Cryopumps are fed with helium by a small compressor lubricated with oil. Any oil that stays in the gas freezes in the cold head and stops the pump. The compressor's builder needs a replaceable oil-vapour adsorber cartridge: a closed pressure vessel, packed with adsorbent, that stands on the compressor's vibrating floor as the last stage of oil removal. The gas arrives with vapour and some mist. It must leave without dust from the packing. A technician changes the whole unit on site with hand tools, without letting air into the helium circuit.

The two gas lines end in 1/2 inch self-sealing female couplings. Each has a 1-20 UNEF nut, tightened with up to 47 Nm. Its sleeve must be pushed back by a spout 17.5 mm in diameter and 5 mm long. Its fixed stem then pushes in the cartridge's valve by 5 mm, and its flat face bottoms around the spout, where the cartridge provides the seal.

| Subject | Target or limit |
|---|---|
| Helium flow | 2 g/s at 20 bar gauge, 16 to 38 °C |
| Contact time in the adsorbent | at least 4 s |
| Service life | 10,000 hours |
| Pressure loss at full flow | at most 0.2 bar |
| Design pressure, set by the circuit | 27.5 bar gauge; no yielding at 1.1 times this |
| Delivery | evacuated, then charged with helium to 17 bar gauge |
| Height | at most 420 mm |
| Base diameter | at most 220 mm |
| Reach from the vessel's axis, with ports closed | at most 145 mm |
| Mass | at most 10 kg |
| Floor fixing | four M6 screws with captive 12 mm washers on a 180 mm circle; they stay in the floor and are reached from above |
| Sideways shove at the top | 250 N |
| Volume | 3,000 a year |

The designer's answer:

**What the gas and the floor ask for**

1. **Bed volume.** At 20 bar gauge and 38 °C helium weighs about 3.25 kg/m³, so 2 g/s is 0.615 litres a second. Four seconds of contact need at least 2.5 litres of adsorbent.

2. **Pressure loads.** At 27.5 bar the gas pushes each end off with 2.75 MPa × 18,340 mm² = 50 kN. During evacuation the load reverses at the valves, where the atmosphere tries to push them open.

**A vessel between four screws**

3. **Diameter.** The washers reach in to a radius of 84 mm. A 6 inch tube with caps lapped over it has a radius of 80.4 mm, so the screws stay reachable. A 168 mm tube with the same caps would reach 88 mm and overhang their heads. A 5 inch tube with the same wall needs a bed 214 mm deep for the bare 4 s, which uses up the height. With the bed volume chosen here it would be 249 mm deep and too tall.

4. **Shell.** It is stock S235 tube, 152.4 × 3 mm and 264 mm long. Hoop stress at design pressure is 2.75 × 149.4 / (2 × 3) = 68 MPa.

5. **Ends.** A flat end would need about 9 mm of steel at 150 MPa, with its highest bending at the weld. Domed caps carry the pressure mostly in tension. They are 4 mm P355, with a 180 mm crown and a 20 mm knuckle outside. I estimate 167 MPa in the knuckle, to be confirmed by the proof test. Both caps are one pressing, used 6,000 times a year, which justifies drawing tools.

6. **Seams.** Each cap laps the tube by 18 mm, and a fillet runs round its rim. The throat is 3.2 mm: 50.4 kN / (π × 154 × 3.2) = 33 MPa. A butt seam would need the two edges aligned and a sound root over the packing; the lap locates itself.

7. **Ports.** Gas enters low and leaves high. Both ports at the top would need a standpipe through the bed, with a seal at every felt and plate. The bottom dome also serves as a sump for oil that drips back.

8. **Foot.** A 2 mm S235 ring, 200 mm across, rises in a conical collar to the bottom cap. Four slots, 8 mm wide with 14 mm eyes, drop over the washers; the vessel is turned and the screws are tightened. Plain holes would mean taking the screws out.

**A pack that cannot rub or leak past**

9. **Order of layers.** From the bottom: perforated plate, screen, 25 mm of glass wool to gather mist, screen, 170 mm of activated charcoal, two wool felts against dust, screen, follower plate. The charcoal fills 2.86 litres and weighs 1.4 kg. Contact time is 2.86 / 0.615 = 4.7 s.

10. **Tightness at the wall.** The felts are cut to 149 mm for a 146.4 mm bore, so they grip the shell and leave no gap round them for dust.

11. **Spring or fixed plate.** Charcoal settles under vibration. A fixed top plate would then leave a gap in which grains grind. A spring of 5 mm wire, 64 mm outside, presses the follower with 330 N (6.9 N/mm × 48 mm), and still with 260 N after 10 mm of settling. Three tabs on the follower centre it, and the top cap's hollow crown takes its other end.

12. **Lower plate.** A step bored in the shell's end sets its height, and weld stitches carry the load of the pack and spring. The step leaves 1.7 mm of wall, but it lies inside the lap, where gas stands on both sides.

**Valves that hold pressure and vacuum**

13. **Screwed, not welded in.** Each coupling screws into a boss brazed into the cap. The vessel can be painted and baked with open ports before any rubber goes in. The body seats metal to metal with 70 Nm, above the nut's 47 Nm. That presses 70 / (0.2 × 0.0222) = 15.8 kN on 106 mm² of boss face, or 149 MPa.

14. **Poppet.** A brass cone stops on a metal seat, and a bonded rubber ring just behind it presses 0.25 mm into the same cone. An O-ring sliding in a bore would wear and could be cut at the edge; here no rubber slides in a bore.

15. **Poppet spring.** It gives 23 N shut. Air on the 13 mm seal of an evacuated vessel pushes with 0.1 MPa × 133 mm² = 13 N, so the valve stays shut. Coupled, the spring gives 32 N.

16. **Passage.** The gap round the seal is 56 mm². Six holes in the poppet's guide give 68 mm², of which the circlip can cover about 17, so the narrowest place is about 50 mm². There the gas moves at 12 m/s, with a velocity head of about 240 Pa.

17. **Face seal.** A 2 mm gasket lies in a 1.6 mm groove round the spout. The line's face squeezes it by 20%. A steel dust cap seats on metal and squeezes it by 10%.

**Making 3,000 a year**

- Shell: sawn from tube, faced and chamfered, lower end bored.
- Caps: blanked, drawn twice, ironed and trimmed; port pierced and reamed after drawing.
- Base ring: laser blank, collar flanged in a press, slots pierced last, clear of the bend.
- Perforated plate, follower and lock plates: pierced and blanked in dies.
- Bosses, lock posts, coupling bodies, poppets, guides and dust caps: turned. Seat, throat and guide socket are cut in one chucking so that they run true.
- Seals and gaskets: moulded chloroprene. Felts: cut on a steel-rule die. Springs: coiled.
- Bought: charcoal, glass wool, screens, O-rings, circlips, lock screws.

**Closing a vessel that is already full**

1. Braze the bosses into the caps and tap them. Weld the base ring to the bottom cap.
2. Stitch the lower plate, with its screen, into the shell. Weld the shell into the bottom cap, then the lower lock post onto it.
3. Load wool, screen, charcoal, felts, follower and spring.
4. Press the top cap down to the fixture's stop and weld it. The seam is 31 mm above the felt, and a chill band guards it. Weld on the upper lock post.
5. Paint outside only. Bake at 100 °C under vacuum through the open bosses; cool under dry nitrogen.
6. Assemble the couplings from the tail end, screw them in, lock their hexagons and fit the face gaskets.
7. Proof test, leak test, evacuate, charge, and fit the dust caps.

**Check against the brief**

| Target | Verdict |
|---|---|
| Flow and contact time | met: 4.7 s at 2 g/s, 20 bar and 38 °C; 4.4 s after 10 mm of settling |
| 10,000 hours | to be tested with the real oil load |
| Loss of 0.2 bar | to be tested; wool and felts decide it |
| No dust downstream | to be tested |
| 27.5 bar, no yielding at 1.1 times | plain tube met: 82 MPa at proof with the thinnest wall, against S235's 235 MPa; the bending that the lap's offset adds at the seams has to be worked out; caps, seams and ports to be proof tested |
| Evacuation and charge | valve force met, 23 N against 13 N; tightness to be leak tested |
| Height | met: 380 mm |
| Base | met: 200 mm |
| Reach | met: 129.5 mm over the dust caps |
| Mass | met: about 8.7 kg (shell 2.9, caps 2.9, charcoal 1.4, the rest 1.5) |
| Floor screws | met: 14 mm eyes on the 180 mm circle; a 14 mm socket passes the lock plates with the screws 6 mm short of the slots' ends |
| 250 N shove | to be tested: 95 Nm puts up to 530 N on the worst screw, and the 2 mm flange bends there; its stress has to be worked out before release, and the flange made thicker if it yields |
| Line couplings | thread, spout and 5 mm stroke met as drawn; spout, throat and gasket still to be gauged on a real female half |
| Change without letting air in | not shown: the valve opens about 4 mm before the gasket meets the line's face; whether the female half seals on the spout until then must be settled with its maker |
| Vibrating floor | not shown for the foot and its welds: the buyer has to give the level and frequency, then their fatigue can be worked out |
| 3,000 a year | processes chosen for it; not costed |

Weak spot still open: the port O-ring is squeezed 23% as drawn, but I estimate only 12% at the worst limits. The gland's depth and limits have to be reworked for more squeeze, and the loosest fit leak tested with helium.

**Helium that could break loose**

Without a lock, only the 70 Nm seating torque, helped by a second wrench on the hexagon, would keep a coupling from turning with the nut; if the nut stuck and that wrench were forgotten, the body could unscrew with 20 bar behind it. So a 3 mm lock plate holds each body's hexagon, and an M5 screw fastens it to a post welded to the cap. Twelve points in its hole and a slot at the screw let it fit at whatever angle the body seats. The nut's 47 Nm puts 47 / 0.024 = 2.0 kN on the post. If the plate slips to the end of its slot, the body backs out by little more than 0.1 mm, and its O-ring stays in the gland. The second wrench keeps 6 mm of hexagon above the plate, but only 3 mm where it lies over the screw's head. A plate that leans the full 15° reaches 15 cos 15° + 26 sin 15° + 4 = 25 mm to the side, into the way of a 14 mm socket on a floor screw at the very end of its slot; with the vessel turned to 6 mm short of there, the socket passes. The torque that the lock holds has to be tested before release.

The cartridge has no relief valve, gauge or drain, and uncoupled it is cut off from the compressor's with up to 20 bar inside: a fire could burst it, and whoever scraps it has no safe way to let the gas out. Before release it needs a relief valve of its own that can also be opened by hand. This need is missed: the model does not yet have the valve. Its opening pressure and its flow in a fire have to be worked out, a valve found that stays tight to helium and under vacuum, and a place for its boss found in a cap, clear of the bed spring and the floor screws.

design.py (build123d, millimetres) builds the pieces and their assembly, and ends with product, the parts list, where each made piece names the folder of its shop programs. Its other words: bodies: what moves as one, the first standing still; joins: how the copies of a body hold; joints: a tree, each at 0 in the pose drawn; after: joints that move first; holds_by: the pair that keeps a setting, or hand, or load; flexible: thin and springy; stops: copies that meet at the end of a range; springs: their two ends; order: each copy with the way it comes from, and how far; show: about six seconds of the product at work; stands: false if it is held, hung or bolted down; mounted: what a wall, door or bench holds; comes_out: pulls right out; part_of: the larger machine; in_place: wound, tied or threaded where it sits; yearly: how many are made in a year; spec: the ratings, loads, sizes and flows of such a product; fills: oil, gas, sand, potting or vacuum in a vessel, not drawn; tolerances: datums, sizes and fits that matter, by piece.

FILE: design.py
"""Oil-vapour adsorber of a helium compressor: a welded vessel, its pack and two self-sealing couplings."""
from math import cos, radians, sqrt, tan

from build123d import *

INCH = 25.4

# Vessel
SHELL_D, TUBE_BAND = 6 * INCH, [-0.25, 0.25]  # cold-drawn tube, as bought outside and inside
WALL, CAP_T = 3, 4  # at design pressure 68 MPa in the shell, 167 MPa in the cap's knuckle
SHELL_BORE = SHELL_D - 2 * WALL
SLIP = 0.4  # at the least bore of the cap's sized skirt, which goes over the tube as bought
CAP_D, CAP_H, CROWN_R, KNUCKLE_R = SHELL_D + SLIP + 2 * CAP_T, 75, 180, 20
BEAD_H, BEAD_CROWN = 5, 0.7  # girth fillet on the whole rim: throat 3.2, 33 MPa at design pressure
BOTTOM_Z, TOP_Z = 2, 380
LOW_SEAM_Z, HIGH_SEAM_Z = BOTTOM_Z + CAP_H, TOP_Z - CAP_H
LAP, LAP_CHAMFER = 18, 0.5  # set by the stops of the welding fixture
SHELL_Z = LOW_SEAM_Z - LAP
SHELL_L = HIGH_SEAM_Z + LAP - SHELL_Z
PORT_H = 42.5  # from the cap's crown
KNUCKLE_X = CAP_D / 2 - KNUCKLE_R
DOME_H = CROWN_R - sqrt((CROWN_R - KNUCKLE_R) ** 2 - KNUCKLE_X**2)

# Base ring: keyhole slots for M6 or 1/4 inch screws in the compressor's floor
BASE_D, BASE_T, BASE_BEND_R, COLLAR_ANGLE = 200, 2, 4, 68
SLOTS, SLOT_CIRCLE, SLOT_W, SLOT_CORNER_R, EYE_D = 4, 180, 8, 2.5, 14
EYE_ANGLE, SLOT_ARC = 48, 28
LIP = Vector(KNUCKLE_X, BOTTOM_Z + DOME_H) + Vector(KNUCKLE_R, 0).rotate(Axis.Z, -COLLAR_ANGLE)  # where the cap sits

# Pack, from the bottom up: it lies against the shell all the way, and a sprung follower keeps it tight
STEP_D, STEP_DEPTH = 149, 5  # the lower plate's seat in the shell's end, inside the lap
PLATE_D, FOLLOWER_D, PLATE_T = STEP_D - 0.4, SHELL_BORE - 0.8, 1.5
HOLE_D, HOLE_PITCH, HOLE_RINGS = 3, 10, 6
SCREEN_D, SCREEN_T = 145, 0.5
WOOL_H = 25  # under the spring's load; the pad is cut oversize, like the felts
BED_D, BED_H = SHELL_BORE - 0.5, 170  # envelope of the poured grains
FELT_D, FELT_T, FELTS, FELT_SQUEEZE = 149, 5, 2, 0.5  # drawn as cut, into what squeezes them
PACK_Z = SHELL_Z + STEP_DEPTH
WOOL_Z = PACK_Z + SCREEN_T
BED_Z = WOOL_Z + WOOL_H + SCREEN_T
FELT_Z = BED_Z + BED_H
FOLLOWER_Z = FELT_Z + FELTS * (FELT_T - FELT_SQUEEZE) + SCREEN_T
COIL_D, COIL_WIRE, COIL_TURNS, COIL_FREE = 64, 5, 4.5, 150  # bed spring: 330 N, and 260 N after 10 mm of settling
COIL_Z = FOLLOWER_Z + PLATE_T
COIL_L = TOP_Z - CROWN_R + sqrt((CROWN_R - CAP_T) ** 2 - (COIL_D / 2) ** 2) - COIL_Z  # up to the hollow crown
TABS, TAB_ANGLE, TAB_W, TAB_L, TAB_R = 3, 30, 6, 8, COIL_D / 2 - COIL_WIRE - 2  # they centre the spring

# Couplings: male half of the 1/2 inch self-sealing refrigeration coupling, 1-20 UNEF.
# The spout pushes back the sleeve of the flush-faced female half, whose fixed stem pushes the poppet as far,
# until that half bottoms on the face round the gasket. The pieces lie along z, outward from the boss's face.
PITCH = INCH / 20
BOSS_D, BOSS_FACE_X = 27, 89.5
BOSS_PROUD = BOSS_FACE_X - CAP_D / 2
BOSS_L, PORT_D = 16, 25  # the spigot is pushed in size for size: 0.03 of gap at most for the copper
TAIL_D, TAIL_L = 7 / 8 * INCH, 13  # 7/8-20 UNEF
CORD, PORT_RING_BORE, GLAND_DEPTH, GLAND_W = 1.5, 20, 1.15, 2.15  # squeezed 23%, and 12% at the worst limits
GLAND_D, GLAND_L, MOUTH_D, LEAD_IN = 22.7, 5, 23.7, 1
PILOT_D, PILOT_L = GLAND_D - 0.04, 2.5  # centres the O-ring and keeps it deep in the gland
NECK_D, NECK_Z = GLAND_D - 2 * GLAND_DEPTH, -PILOT_L - GLAND_W
COLLAR_D, COLLAR_L, HEX_AF, HEX_L = 27, 1.5, 9 / 8 * INCH, 9  # 3 for the lock plate, 6 for a wrench
HEX_CORNERS, HEX_BEVEL = HEX_AF / cos(radians(30)), 0.8
# Lock of the hexagon: a plate screwed to a post on the cap's skirt. Upright it clears a 14 mm socket on the next floor screw;
# leaning 15 degrees it reaches 25 to the side, and clears the socket only with that screw 6 short of its slot's end
POST_D, POST_L, POST_Y = 12, BOSS_PROUD + COLLAR_L, 24
LOCK_T, LOCK_W, LOCK_L, LOCK_Y, LOCK_CORNER_R, LOCK_SLIP = 3, 38, 50, 5, 4, 0.3
LOCK_SLOT_W, LOCK_SLOT_L, LOCK_SLOT_Y = 6.4, 13, POST_Y - 0.4  # 15 degrees either way
SCREW_D, SCREW_PITCH, SCREW_L, SCREW_HEAD_D, SCREW_HEAD_L, SCREW_KEY = 5, 0.8, 10, 9.5, 2.75, 3  # ISO 7380-1 M5
NOSE_D, NOSE_Z = INCH, COLLAR_L + HEX_L
RELIEF_D, RELIEF_W = 23.6, 2.15  # the nose's thread ends in a groove
THREAD_CHAMFER, EDGE = 0.8, 0.3
FACE_Z, SPOUT_D = 32.5, 17.5  # spout, gasket and throat are to be gauged on a female half
STROKE, TRAVEL = 5, 7  # coupled, and at the stop; the way is fully open from 3.5
TIP_Z = FACE_Z + STROKE
RECESS_D, RECESS_DEPTH = 22, 1.6  # the gasket's groove round the spout
GASKET_D, GASKET_BORE, GASKET_T = 20.2, SPOUT_D - 0.5, 2  # stretched on; squeezed flush, it fills 84% of the groove
RECESS_Z = FACE_Z - RECESS_DEPTH
THROAT_D, THROAT_L, SEAT_ANGLE, CHAMBER_D = 11.5, 1.2, 30, 15.5  # the seat is bored to Ra 0.8
SEAT_Z = TIP_Z - THROAT_L
SOCKET_D, CLIP_Z = 17, 2.5 - TAIL_L
CLIP_D, CLIP_T, CLIP_GROOVE_W, CLIP_BACK, LUG_D, LUG_HOLE = 17.8, 1, 1.1, 2.1, 3.9, 1.7  # DIN 472 17 x 1
CLIP_BORE, CLIP_GAP, LUG_ANGLE = 14.6, 7, 35
GUIDE_Z = CLIP_Z + CLIP_T
GUIDE_D, GUIDE_T, HUB_D, GUIDE_BORE = SOCKET_D - 0.1, 3, 5.8, 3.5
SOCKET_Z = GUIDE_Z + GUIDE_T + 1  # room to hold the guide down while the circlip goes in
WAYS, WAY_D, WAY_CIRCLE = 6, 3.8, 11.2
PLUG_D, HEAD_D, HEAD_L = THROAT_D - 0.3, 12, 5
SHANK_L, STEM_D, STEM_L = 12, GUIDE_BORE - 0.08, 15
SEAL_D, SEAL_BORE, SEAL_W, SEAL_R = 13, 9.5, 2, 0.5  # bonded in its groove, and 0.25 into the seat
SEAL_Z = -THROAT_L - (HEAD_D - THROAT_D) / 2 / tan(radians(SEAT_ANGLE)) - SEAL_W
HEAD_Z = TIP_Z - HEAD_L
GUIDE_L = HEAD_Z - SHANK_L - TRAVEL - GUIDE_Z
SPRING_D, SPRING_WIRE, SPRING_COILS, SPRING_FREE = 8.6, 1.1, 17, 52  # spring-hard: 23 N shut; 32 N and 560 MPa coupled
SPRING_Z = GUIDE_Z + GUIDE_T
SPRING_L = HEAD_Z - SPRING_Z
DUST_D, DUST_L, DUST_EDGE_R = 29.5, 16, 2.5
KNURL_TEETH, KNURL_DEPTH, KNURL_R = 64, 0.15, 1.5
DUST_DEPTH, DUST_RELIEF_D, DUST_RELIEF_W = 8.5, 25.8, 2.5
EASE_D, EASE_DEPTH = RECESS_D - 0.6, 0.2  # the cap seats on metal with the gasket squeezed 10%
POCKET_D, POCKET_DEPTH = SPOUT_D + 0.5, STROKE + 0.5

ON_FLOOR = (Align.CENTER, Align.CENTER, Align.MIN)


def seat_run(d):
    """Length of the valve's cone from the throat out to diameter d."""
    return (d - THROAT_D) / 2 / tan(radians(SEAT_ANGLE))


def half_section(*corners):
    """Face to revolve about z, from corners given as (diameter, z)."""
    with BuildSketch(Plane.XZ) as section:
        Polygon(*[(d / 2, z) for d, z in corners], align=None)
    return section.sketch


def disc(d, height, bore=0):
    with BuildPart() as part:
        with BuildSketch():
            Circle(d / 2)
            if bore:
                Circle(bore / 2, mode=Mode.SUBTRACT)
        extrude(amount=height)
    return part.part


def dome(inset, height):
    """Solid torispherical head with its skirt, crown down, inset from the cap's outside."""
    crown, knuckle = Vector(0, CROWN_R), Vector(KNUCKLE_X, DOME_H)
    blend = crown + (knuckle - crown).normalized() * (CROWN_R - inset)
    r = CAP_D / 2 - inset
    with BuildPart() as part:
        with BuildSketch(Plane.XZ):
            with BuildLine():
                RadiusArc((0, inset), blend, inset - CROWN_R)
                RadiusArc(blend, (r, DOME_H), inset - KNUCKLE_R)
                Polyline((r, DOME_H), (r, height), (0, height), (0, inset))
            make_face()
        revolve(axis=Axis.Z)
    return part.part


def make_shell():
    with BuildPart() as shell:
        add(disc(SHELL_D, SHELL_L, SHELL_BORE))
        Cylinder(STEP_D / 2, STEP_DEPTH, align=ON_FLOOR, mode=Mode.SUBTRACT)
        rims = shell.edges().filter_by(GeomType.CIRCLE).group_by(Axis.Z)
        chamfer(rims[0] + rims[-1], LAP_CHAMFER)
    return shell.part


def make_girth_weld():
    """Origin on the cap's rim."""
    rim, toe = (CAP_D / 2, 0), (SHELL_D / 2, BEAD_H)
    with BuildPart() as bead:
        with BuildSketch(Plane.XZ):
            with BuildLine():
                Polyline(rim, (SHELL_D / 2, 0), toe)
                SagittaArc(toe, rim, BEAD_CROWN)
            make_face()
        revolve(axis=Axis.Z)
    return bead.part


def make_end_cap():
    with BuildPart() as cap:
        add(dome(0, CAP_H))
        add(dome(CAP_T, CAP_H), mode=Mode.SUBTRACT)
        with BuildSketch(Plane.YZ), Locations((0, PORT_H)):
            Circle(PORT_D / 2)
        extrude(amount=CAP_D, mode=Mode.SUBTRACT)
    return cap.part


def collar_line():
    """Foot of the collar's middle line, and its end before trimming."""
    way = Vector(1, 0).rotate(Axis.Z, -COLLAR_ANGLE)
    lip = LIP + way.rotate(Axis.Z, 90) * (BASE_T / 2)
    return lip + way * ((BASE_T / 2 - lip.Y) / way.Y), lip - way * BASE_T


def keyholes():
    with BuildSketch() as keyhole:
        with BuildLine():
            CenterArc((0, 0), SLOT_CIRCLE / 2, 0, SLOT_ARC)
        trace(line_width=SLOT_W)
        fillet(keyhole.vertices(), SLOT_CORNER_R)
        with Locations((SLOT_CIRCLE / 2, 0)):
            Circle(EYE_D / 2)
    with BuildSketch() as pattern:
        with PolarLocations(0, SLOTS, EYE_ANGLE):
            add(keyhole.sketch)
    return pattern.sketch


def make_base_ring():
    foot, lip = collar_line()
    with BuildPart() as ring:
        with BuildSketch(Plane.XZ):
            with BuildLine():
                FilletPolyline((BASE_D / 2, BASE_T / 2), foot, lip, radius=BASE_BEND_R + BASE_T / 2)
            trace(line_width=BASE_T)
        revolve(axis=Axis.Z)
        split(bisect_by=Plane.XY.offset(LIP.Y), keep=Keep.BOTTOM)
        extrude(keyholes(), amount=BASE_T, mode=Mode.SUBTRACT)
    return ring.part


def perforations():
    rings = [PolarLocations(k * HOLE_PITCH, 6 * k) for k in range(1, HOLE_RINGS + 1)]
    return [(0, 0)] + [(p.position.X, p.position.Y) for ring in rings for p in ring.local_locations]


def follower_holes():
    """The windows of the tabs take the place of three holes."""
    windows = [place.position for place in PolarLocations(TAB_R - TAB_L / 2, TABS, TAB_ANGLE).local_locations]
    return [hole for hole in perforations() if min((window - Vector(hole)).length for window in windows) > TAB_W]


def pierced_disc(d, holes):
    with BuildPart() as plate:
        with BuildSketch():
            Circle(d / 2)
            with Locations(*holes):
                Circle(HOLE_D / 2, mode=Mode.SUBTRACT)
        extrude(amount=PLATE_T)
    return plate.part


def make_perforated_plate():
    return pierced_disc(PLATE_D, perforations())


def make_follower_plate():
    blank = pierced_disc(FOLLOWER_D, follower_holes())
    with BuildPart() as plate:
        add(blank)
        with PolarLocations(TAB_R, TABS, TAB_ANGLE):
            Box(TAB_L, TAB_W, PLATE_T, align=(Align.MAX, Align.CENTER, Align.MIN), mode=Mode.SUBTRACT)
            Box(PLATE_T, TAB_W, TAB_L + PLATE_T / 2, align=ON_FLOOR)
    return plate.part


def make_bed_spring():
    return disc(COIL_D, COIL_L, COIL_D - 2 * COIL_WIRE)


def make_screen():
    return disc(SCREEN_D, SCREEN_T)


def make_glass_wool_filter():
    """As pressed into the shell."""
    return disc(SHELL_BORE, WOOL_H)


def make_charcoal_filter_bed():
    return disc(BED_D, BED_H)


def make_felt_filter():
    return disc(FELT_D, FELT_T)


def make_port_boss():
    with BuildPart() as boss:
        revolve(half_section((0, 0), (BOSS_D, 0), (BOSS_D, -BOSS_PROUD), (PORT_D, -BOSS_PROUD),
                             (PORT_D, -BOSS_L), (0, -BOSS_L)), Axis.Z)
        rims = boss.edges().filter_by(GeomType.CIRCLE).sort_by(Axis.Z)
        chamfer([rims[0], rims[-1]], EDGE)
        # O-ring gland and through thread
        revolve(half_section((0, 0), (MOUTH_D, 0), (GLAND_D, -LEAD_IN), (GLAND_D, -GLAND_L),
                             (TAIL_D, -GLAND_L), (TAIL_D, -BOSS_L), (0, -BOSS_L)), Axis.Z, mode=Mode.SUBTRACT)
    return boss.part


def make_coupling_body():
    root = 2 * THREAD_CHAMFER
    with BuildPart() as body:
        with BuildSketch(Plane.XY.offset(COLLAR_L)):
            RegularPolygon(HEX_AF / 2, 6, major_radius=False)
        extrude(amount=HEX_L)
        revolve(half_section((0, COLLAR_L), (HEX_AF - EDGE, COLLAR_L), (HEX_CORNERS + EDGE, COLLAR_L + HEX_BEVEL),
                             (HEX_CORNERS + EDGE, NOSE_Z - HEX_BEVEL), (HEX_AF - EDGE, NOSE_Z), (0, NOSE_Z)), Axis.Z, mode=Mode.INTERSECT)
        # Tail, O-ring neck, pilot and collar
        revolve(half_section((0, -TAIL_L), (TAIL_D - root, -TAIL_L), (TAIL_D, THREAD_CHAMFER - TAIL_L), (TAIL_D, NECK_Z),
                             (NECK_D, NECK_Z), (NECK_D, -PILOT_L), (PILOT_D, -PILOT_L), (PILOT_D, 0),
                             (COLLAR_D, 0), (COLLAR_D, COLLAR_L), (0, COLLAR_L)), Axis.Z)
        # Nose, 1-20 UNEF, with the gasket's groove and the spout
        revolve(half_section((0, NOSE_Z), (RELIEF_D, NOSE_Z), (RELIEF_D, NOSE_Z + RELIEF_W), (NOSE_D, NOSE_Z + RELIEF_W),
                             (NOSE_D, FACE_Z - THREAD_CHAMFER), (NOSE_D - root, FACE_Z), (RECESS_D, FACE_Z), (RECESS_D, RECESS_Z),
                             (SPOUT_D, RECESS_Z), (SPOUT_D, TIP_Z - 2 * EDGE), (SPOUT_D - 2 * EDGE, TIP_Z), (0, TIP_Z)), Axis.Z)
        # Guide socket, chamber, seat and throat
        revolve(half_section((0, -TAIL_L), (SOCKET_D + 2 * EDGE, -TAIL_L), (SOCKET_D, EDGE - TAIL_L), (SOCKET_D, SOCKET_Z),
                             (CHAMBER_D, SOCKET_Z), (CHAMBER_D, SEAT_Z - seat_run(CHAMBER_D)), (THROAT_D, SEAT_Z),
                             (THROAT_D, TIP_Z), (0, TIP_Z)), Axis.Z, mode=Mode.SUBTRACT)
        with Locations((0, 0, CLIP_Z)):
            Cylinder(CLIP_D / 2, CLIP_GROOVE_W, align=ON_FLOOR, mode=Mode.SUBTRACT)
    return body.part


def make_lock_post():
    """Origin on the cap's skirt; tapped right through."""
    return disc(POST_D, POST_L, SCREW_D)


def make_lock_plate():
    """Origin on the port's axis. Twelve points and the slot take the hexagon at any angle."""
    with BuildPart() as plate:
        with BuildSketch():
            with Locations((0, LOCK_Y)):
                RectangleRounded(LOCK_W, LOCK_L, LOCK_CORNER_R)
            with PolarLocations(0, 2, 0, 60):
                RegularPolygon((HEX_AF + LOCK_SLIP) / 2, 6, major_radius=False, mode=Mode.SUBTRACT)
            with Locations((0, LOCK_SLOT_Y)):
                SlotCenterToCenter(LOCK_SLOT_L, LOCK_SLOT_W, mode=Mode.SUBTRACT)
        extrude(amount=LOCK_T)
    return plate.part


def make_lock_screw():
    """Origin under the head."""
    with BuildPart() as screw:
        revolve(half_section((0, -SCREW_L), (SCREW_D, -SCREW_L), (SCREW_D, 0), (SCREW_HEAD_D, 0), (SCREW_HEAD_D, 1),
                             (SCREW_HEAD_D - 4, SCREW_HEAD_L), (0, SCREW_HEAD_L)), Axis.Z)
        with BuildSketch(Plane.XY.offset(SCREW_HEAD_L)):
            RegularPolygon(SCREW_KEY / 2, 6, major_radius=False)
        extrude(amount=-SCREW_KEY / 2, mode=Mode.SUBTRACT)
    return screw.part


def make_poppet():
    """Origin on the face that the mating half's stem pushes. The cone is the metal stop ahead of the seal."""
    shoulder = -HEAD_L - SHANK_L
    end = shoulder - STEM_L
    with BuildPart() as poppet:
        revolve(half_section((0, 0), (PLUG_D - 2 * EDGE, 0), (PLUG_D, -EDGE), (PLUG_D, -THROAT_L - seat_run(PLUG_D)),
                             (HEAD_D, SEAL_Z + SEAL_W), (SEAL_BORE, SEAL_Z + SEAL_W), (SEAL_BORE, SEAL_Z), (HEAD_D, SEAL_Z),
                             (HEAD_D, -HEAD_L), (HUB_D, -HEAD_L), (HUB_D, shoulder), (STEM_D, shoulder),
                             (STEM_D, end + EDGE), (STEM_D - 2 * EDGE, end), (0, end)), Axis.Z)
    return poppet.part


def make_poppet_seal():
    """It shares the poppet's origin."""
    with BuildPart() as seal:
        with Locations((0, 0, SEAL_Z)):
            add(disc(SEAL_D, SEAL_W, SEAL_BORE))
        fillet(seal.edges().group_by(Axis.Z)[-1].sort_by(SortBy.RADIUS)[-1], SEAL_R)
    return seal.part


def make_poppet_guide():
    with BuildPart() as guide:
        Cylinder(GUIDE_D / 2, GUIDE_T, align=ON_FLOOR)
        Cylinder(HUB_D / 2, GUIDE_L, align=ON_FLOOR)
        chamfer(guide.edges().sort_by(Axis.Z)[-1], EDGE)
        Hole(GUIDE_BORE / 2)
        with PolarLocations(WAY_CIRCLE / 2, WAYS):
            Hole(WAY_D / 2)
    return guide.part


def make_poppet_spring():
    return disc(SPRING_D, SPRING_L, SPRING_D - 2 * SPRING_WIRE)


def make_circlip():
    with BuildPart() as clip:
        with BuildSketch():
            Circle(CLIP_D / 2)
            with Locations((CLIP_BACK - (CLIP_D - CLIP_BORE) / 2, 0)):
                Circle(CLIP_BORE / 2, mode=Mode.SUBTRACT)
            Rectangle(CLIP_D, CLIP_GAP, align=(Align.MIN, Align.CENTER), mode=Mode.SUBTRACT)
            with PolarLocations((SOCKET_D - LUG_D) / 2, 2, -LUG_ANGLE, 2 * LUG_ANGLE, endpoint=True):
                Circle(LUG_D / 2)
                Circle(LUG_HOLE / 2, mode=Mode.SUBTRACT)
        extrude(amount=CLIP_T)
    return clip.part


def make_port_o_ring():
    with BuildPart() as ring:
        Torus((PORT_RING_BORE + CORD) / 2, CORD / 2)
    return ring.part


def make_face_gasket():
    return disc(GASKET_D, GASKET_T, GASKET_BORE)


def make_dust_cap():
    """Origin on the shoulder that bears on the body's face; thread 1-20 UNEF."""
    with BuildPart() as cap:
        with BuildSketch(Plane.XY.offset(-DUST_DEPTH)):
            Circle(DUST_D / 2)
        extrude(amount=DUST_L)
        fillet(cap.edges().sort_by(Axis.Z)[-1], DUST_EDGE_R)
        revolve(half_section((0, POCKET_DEPTH), (POCKET_D, POCKET_DEPTH), (POCKET_D, EASE_DEPTH), (EASE_D, EASE_DEPTH), (RECESS_D, 0),
                             (DUST_RELIEF_D, 0), (DUST_RELIEF_D, -DUST_RELIEF_W), (NOSE_D, -DUST_RELIEF_W),
                             (NOSE_D, -DUST_DEPTH), (0, -DUST_DEPTH)), Axis.Z, mode=Mode.SUBTRACT)
        chamfer(cap.edges().group_by(Axis.Z)[0], EDGE)
        with BuildSketch(Plane.XY.offset(-DUST_DEPTH)), PolarLocations((DUST_D - KNURL_DEPTH) / 2 + KNURL_R, KNURL_TEETH):
            Circle(KNURL_R)
        extrude(amount=DUST_L, mode=Mode.SUBTRACT)
    return cap.part


INLET = Plane((BOSS_FACE_X, 0, BOTTOM_Z + PORT_H), x_dir=(0, 1, 0), z_dir=(1, 0, 0))
OUTLET = Plane((0, BOSS_FACE_X, TOP_Z - PORT_H), x_dir=(1, 0, 0), z_dir=(0, 1, 0))
PORTS = {"inlet": INLET, "outlet": OUTLET}


def at_ports(piece, z=0, y=0):
    """At both ports y points to the vessel's middle."""
    return [port.location * Pos(0, y, z) * piece for port in PORTS.values()]


if __name__ == "__main__":
    end_cap, bead, screen, felt = make_end_cap(), make_girth_weld(), make_screen(), make_felt_filter()
    assembly = Compound(children=[
        Location() * make_base_ring(),  # Base ring-1
        Location((0, 0, BOTTOM_Z)) * end_cap,  # End cap-1
        Location((0, 0, TOP_Z), (180, 0, -90)) * end_cap,  # End cap-2
        Location((0, 0, SHELL_Z)) * make_shell(),  # Shell-1
        Location((0, 0, LOW_SEAM_Z)) * bead,  # Girth weld-1
        Location((0, 0, HIGH_SEAM_Z), (180, 0, 0)) * bead,  # Girth weld-2
        Location((0, 0, PACK_Z - PLATE_T)) * make_perforated_plate(),  # Perforated plate-1
        *[Location((0, 0, z - SCREEN_T)) * screen for z in (WOOL_Z, BED_Z, FOLLOWER_Z)],  # Screen
        Location((0, 0, WOOL_Z)) * make_glass_wool_filter(),  # Glass wool filter-1
        Location((0, 0, BED_Z)) * make_charcoal_filter_bed(),  # Charcoal filter bed-1
        *[Location((0, 0, FELT_Z + k * (FELT_T - FELT_SQUEEZE) - FELT_SQUEEZE)) * felt for k in range(FELTS)],  # Felt filter
        Location((0, 0, FOLLOWER_Z)) * make_follower_plate(),  # Follower plate-1
        Location((0, 0, COIL_Z)) * make_bed_spring(),  # Bed spring-1
        *at_ports(make_port_boss()),  # Port boss
        *at_ports(make_coupling_body()),  # Coupling body
        *at_ports(make_lock_post(), -BOSS_PROUD, POST_Y),  # Lock post
        *at_ports(make_lock_plate(), COLLAR_L),  # Lock plate
        *at_ports(make_lock_screw(), COLLAR_L + LOCK_T, POST_Y),  # Lock screw
        *at_ports(make_port_o_ring(), NECK_Z + GLAND_W / 2),  # Port O-ring
        *at_ports(make_poppet(), TIP_Z),  # Poppet
        *at_ports(make_poppet_seal(), TIP_Z),  # Poppet seal
        *at_ports(make_poppet_spring(), SPRING_Z),  # Poppet spring
        *at_ports(make_poppet_guide(), GUIDE_Z),  # Poppet guide
        *at_ports(make_circlip(), CLIP_Z),  # Circlip
        *at_ports(make_face_gasket(), RECESS_Z),  # Face gasket
        *at_ports(make_dust_cap(), FACE_Z),  # Dust cap
    ])


def thread(male, d, start, end, pitch=PITCH):
    return {"male": male, "d": d, "pitch": pitch, "from": [0, 0, start], "to": [0, 0, end]}


def pairs(*pieces):
    return [f"{piece}-{n}" for piece in pieces for n in (1, 2)]


def on_axis(port, z):
    return list(port.from_local_coords((0, 0, z)))


def limits(*rounds):
    """Each round face as (diameter, z, size) or (diameter, z, size, Ra); sizes hold after plating."""
    return {"general": "ISO 2768-fH", "features": [{"at": [d / 2, 0, z], **dict(zip(("size", "ra"), rest))} for d, z, *rest in rounds]}


def coupling_steps(n, name, port):
    """The valve is loaded from the tail. The body is seated on its boss with 70 Nm: the line's nut takes 47 at most,
    against a second wrench on the hexagon, and the boss's face bears 110."""
    out, back = list(port.z_dir), list(-port.z_dir)
    return [
        {"group": f"{name} poppet", "steps": [{"put": [f"Poppet-{n}"]}, {"put": [f"Poppet seal-{n}"], "in_place": "poured"}]},  # moulded on
        {"group": f"{name} coupling", "steps": [
            {"put": [f"Coupling body-{n}"]},
            *[{"put": [copy], "from": back, "travel": 55}
              for copy in (f"@{name} poppet", f"Poppet spring-{n}", f"Poppet guide-{n}", f"Circlip-{n}", f"Port O-ring-{n}")]]},
        *[{"put": [copy], "from": out, "travel": 40}
          for copy in (f"@{name} coupling", f"Lock plate-{n}", f"Lock screw-{n}", f"Face gasket-{n}")]]


BLACK, YELLOW_ZINC = "#23282b paint", "#b4b28c zinc steel"
UP, DOWN = [0, 0, 1], [0, 0, -1]
CAP_OFF = 20 * 360
DESIGN_BAR = 27.5  # it runs at 20
SIDES = [(n, name, port) for n, (name, port) in enumerate(PORTS.items(), 1)]

product = {
    "name": "Helium compressor adsorber",
    "yearly": 3000,
    "part_of": "helium compressor",
    "stands": False, "mounted": ["Base ring-1"],
    "pieces": {
        "Shell": {"folder": "shell", "material": "mild steel S235", "finish": BLACK},
        "End cap": {"folder": "end_cap", "material": "pressure vessel steel P355", "finish": BLACK},  # its drawing grade P355NB
        "Base ring": {"folder": "base_ring", "material": "mild steel S235", "finish": BLACK},
        "Port boss": {"folder": "port_boss", "material": "mild steel S235", "finish": BLACK,
                      "threads": [thread(False, TAIL_D, -GLAND_L, -BOSS_L)]},
        "Lock post": {"folder": "lock_post", "material": "mild steel S235", "finish": BLACK,
                      "threads": [thread(False, SCREW_D, POST_L, 0, SCREW_PITCH)]},
        "Lock plate": {"folder": "lock_plate", "material": "mild steel S235", "finish": YELLOW_ZINC},
        "Lock screw": {"bought": f"ISO 7380-1 M{SCREW_D}x{SCREW_L}", "material": "stainless steel 304", "finish": "stainless steel",
                       "grams": 2, "threads": [thread(True, SCREW_D, -SCREW_L, 0, SCREW_PITCH)]},
        "Perforated plate": {"folder": "perforated_plate", "material": "steel DC01", "finish": "steel"},
        "Follower plate": {"folder": "follower_plate", "material": "steel DC01", "finish": "steel"},
        "Bed spring": {"folder": "bed_spring", "material": "spring steel", "finish": "steel"},
        "Felt filter": {"folder": "felt_filter", "material": "felt", "finish": "white felt"},
        "Coupling body": {"folder": "coupling_body", "material": "free-cutting steel 11SMnPb30", "finish": YELLOW_ZINC,
                          "threads": [thread(True, TAIL_D, -TAIL_L, NECK_Z), thread(True, NOSE_D, FACE_Z, NOSE_Z + RELIEF_W)]},
        "Dust cap": {"folder": "dust_cap", "material": "free-cutting steel 11SMnPb30", "finish": YELLOW_ZINC,
                     "threads": [thread(False, NOSE_D, -DUST_DEPTH, -DUST_RELIEF_W)]},
        "Poppet": {"folder": "poppet", "material": "brass C360", "finish": "brass"},
        "Poppet seal": {"folder": "poppet_seal", "material": "rubber CR", "finish": "black rubber"},
        "Poppet guide": {"folder": "poppet_guide", "material": "brass C360", "finish": "brass"},
        "Poppet spring": {"folder": "poppet_spring", "material": "stainless steel 304", "finish": "stainless steel"},
        "Face gasket": {"folder": "face_gasket", "material": "rubber CR", "finish": "black rubber"},
        "Port O-ring": {"bought": f"ORING {PORT_RING_BORE}x{CORD}", "material": "rubber NBR"},
        "Girth weld": {"bought": "MIG filler wire ER70S-6, as laid", "material": "mild steel S235", "finish": BLACK, "grams": 52},
        "Circlip": {"bought": "internal circlip DIN 472 17 x 1, stainless", "material": "stainless spring steel 301",
                    "finish": "stainless steel", "grams": 0.7, "flexible": True},
        "Screen": {"bought": f"woven wire mesh filter disc {SCREEN_D} mm, 40 mesh", "material": "stainless steel 304",
                   "finish": "stainless steel", "grams": 20},
        "Glass wool filter": {"bought": f"fine glass wool filter pad, packed to {WOOL_H} mm", "material": "glass wool",
                              "finish": "yellow felt", "grams": 60},  # soft, loose fibre
        "Charcoal filter bed": {"bought": "activated charcoal filter granules, 6 to 8 mesh, baked", "material": "activated charcoal",
                                "finish": "black", "grams": 1400},
    },
    "bodies": {"vessel": ["Shell-1"],
               **{f"{name} poppet": [f"Poppet-{n}", f"Poppet seal-{n}"] for n, name, _ in SIDES},
               **{f"{name} cap": [f"Dust cap-{n}"] for n, name, _ in SIDES}},
    "joins": [
        ["Base ring-1", "End cap-1", "weld"],  # MIG stitches
        *[[f"End cap-{n}", "Shell-1", "weld"] for n in (1, 2)],  # tacks in the fixture
        *[[f"Girth weld-{n}", copy, "weld"] for n in (1, 2) for copy in ("Shell-1", f"End cap-{n}")],  # a chill band guards the felt
        ["Perforated plate-1", "Shell-1", "weld"],  # six stitches of 20 mm, from the shell's open end
        ["Screen-1", "Perforated plate-1", "weld"], ["Screen-3", "Follower plate-1", "weld"],  # resistance spots
        *[[f"Port boss-{n}", f"End cap-{n}", "braze"] for n in (1, 2)],  # copper, in a furnace
        *[[f"Lock post-{n}", f"End cap-{n}", "weld"] for n in (1, 2)],  # MIG, once the shell backs the skirt
        *[[f"Poppet seal-{n}", f"Poppet-{n}", "overmould"] for n in (1, 2)],  # vulcanised to the primed groove
        *[[f"Face gasket-{n}", f"Coupling body-{n}", "press"] for n in (1, 2)],  # stretched over the spout
    ],
    "joints": [
        *[{"name": f"{name} cap", "type": "screw", "on": "vessel", "moves": f"{name} cap", "at": on_axis(port, FACE_Z),
           "axis": list(port.z_dir), "pitch": PITCH, "range": [0, CAP_OFF], "comes_out": True,
           "holds_by": [f"Face gasket-{n}", f"Dust cap-{n}"]} for n, name, port in SIDES],
        # The stem of the gas line's mating half, which belongs to the compressor, pushes the poppet open
        *[{"name": f"{name} valve", "type": "slide", "on": "vessel", "moves": f"{name} poppet", "at": on_axis(port, HEAD_Z),
           "axis": list(-port.z_dir), "range": [0, TRAVEL], "after": {f"{name} cap": CAP_OFF}} for n, name, port in SIDES],
    ],
    "stops": [{"joint": f"{name} valve", "at": at, "between": [f"Poppet-{n}", f"{stop}-{n}"]}
              for n, name, _ in SIDES for at, stop in ((0, "Coupling body"), (TRAVEL, "Poppet guide"))],
    "springs": [{"copy": "Bed spring-1", "from": ["vessel", [0, 0, COIL_Z]], "to": ["vessel", [0, 0, COIL_Z + COIL_L]]},
                *[{"copy": f"Poppet spring-{n}", "from": ["vessel", on_axis(port, SPRING_Z)],
                   "to": [f"{name} poppet", on_axis(port, HEAD_Z)]} for n, name, port in SIDES]],
    "order": [
        *[{"group": f"{name} head", "steps": [{"put": [f"End cap-{n}"]}, {"put": [f"Port boss-{n}"], "from": list(port.z_dir), "travel": 25}]}
          for n, name, port in SIDES],
        {"group": "lower plate", "steps": [{"put": ["Perforated plate-1"]}, {"put": ["Screen-1"], "from": UP, "travel": 20}]},
        {"group": "follower", "steps": [{"put": ["Follower plate-1"]}, {"put": ["Screen-3"], "from": DOWN, "travel": 20}]},
        {"group": "barrel", "steps": [{"put": ["Shell-1"]}, {"put": ["@lower plate"], "from": DOWN, "travel": 20}]},
        {"put": ["Base ring-1"]},
        {"put": ["@inlet head"], "from": UP, "travel": 40},
        {"put": ["@barrel"], "from": UP, "travel": 40},
        {"put": ["Girth weld-1"], "in_place": "poured"},  # laid molten, on the rotator
        {"put": ["Lock post-1"], "from": list(INLET.z_dir), "travel": 25},
        *[{"put": [copy], "from": UP, "travel": SHELL_L} for copy in ("Glass wool filter-1", "Screen-2", "Charcoal filter bed-1")],
        # The fixture's ram takes the top head down against the spring, to its stop
        *[{"put": [copy], "from": UP, "travel": 80} for copy in (*pairs("Felt filter"), "@follower", "Bed spring-1", "@outlet head")],
        {"put": ["Girth weld-2"], "in_place": "poured"},
        {"put": ["Lock post-2"], "from": list(OUTLET.z_dir), "travel": 25},
        # Painted, then baked under vacuum through the open bosses to a dew point of -60 C, and cooled under dry nitrogen
        *[step for side in SIDES for step in coupling_steps(*side)],
        # Proof test, helium leak test, warm evacuation, purge and charge
        *[{"put": [f"Dust cap-{n}"], "from": list(port.z_dir), "travel": 25} for n, _, port in SIDES],
    ],
    "show": [
        {"move": {"inlet cap": CAP_OFF, "outlet cap": CAP_OFF}, "seconds": 2},
        {"move": {"inlet valve": STROKE, "outlet valve": STROKE}, "seconds": 1.2},
        {"move": {"inlet valve": 0, "outlet valve": 0}, "seconds": 0.8},
        {"move": {"inlet cap": 0, "outlet cap": 0}, "seconds": 2},
    ],
    "fills": [{"in": "Shell-1", "of": "helium gas", "litres": 5}],
    "tolerances": {
        "Coupling body": limits((THROAT_D, TIP_Z - THROAT_L / 2, "H8"), (SPOUT_D, FACE_Z + STROKE / 2, "h9", 0.8),
                                (PILOT_D, -PILOT_L / 2, "h7"), (NECK_D, NECK_Z + GLAND_W / 2, "h8", 0.8),
                                (SOCKET_D, SPRING_Z, "H9"), (CLIP_D, CLIP_Z + CLIP_T / 2, "H11")),
        "Port boss": limits((GLAND_D, -GLAND_L / 2, "H8", 0.8), (PORT_D, -BOSS_PROUD - CAP_T / 2, "js7")),
        "Poppet": limits((PLUG_D, -THROAT_L / 2, "h9"), (STEM_D, -HEAD_L - SHANK_L - STEM_L / 2, "h9", 0.8)),
        "Poppet guide": limits((GUIDE_D, GUIDE_T / 2, "h9"), (GUIDE_BORE, GUIDE_L / 2, "H8")),
        "End cap": {"features": [{"at": [(CAP_D - CAP_T) / 2, 0, PORT_H + PORT_D / 2], "size": "H7"},
                                 {"at": [0, CAP_D / 2 - CAP_T, CAP_H - LAP / 2], "size": [0, 0.4]}]},
        "Shell": {"features": [{"at": [STEP_D / 2, 0, STEP_DEPTH / 2], "size": "H11"},
                               *[{"at": [d / 2, 0, SHELL_L / 2], "size": TUBE_BAND} for d in (SHELL_D, SHELL_BORE)]]},
    },
    "spec": {
        "size": [None, None, TOP_Z], "grams": 8700, "bar": DESIGN_BAR, "range_c": [16, 38], "bake_c": 100,
        "meets": ["helium", "compressor oil"],
        "wetted": ["Shell-1", "Perforated plate-1", "Glass wool filter-1", "Charcoal filter bed-1", "Screen-3", "Follower plate-1",
                   "Bed spring-1", *pairs("End cap", "Girth weld", "Port boss", "Screen", "Felt filter", "Coupling body", "Port O-ring",
                                          "Poppet", "Poppet seal", "Poppet spring", "Poppet guide", "Circlip", "Face gasket")],
        "mates": [*[[f"Coupling body-{n}", "1-20 UNEF", on_axis(port, FACE_Z), list(port.z_dir)] for n, _, port in SIDES],
                  ["Base ring-1", f"PCD {SLOT_CIRCLE}"]],
        "loads": [*[{"in": copy, "bar": DESIGN_BAR} for copy in ("Shell-1", *pairs("End cap", "Port boss", "Coupling body"))],
                  {"on": "End cap-2", "newtons": 250, "way": [1, 0, 0]}],  # a hand's shove
        "flows": [{"of": "helium", "bar": 20, "in": on_axis(INLET, TIP_Z + EDGE), "out": on_axis(OUTLET, TIP_Z + EDGE),
                   "open": {"inlet valve": STROKE, "outlet valve": STROKE}, "shut": {"inlet valve": 0, "outlet valve": 0}, "bore": 8}],
    },
}
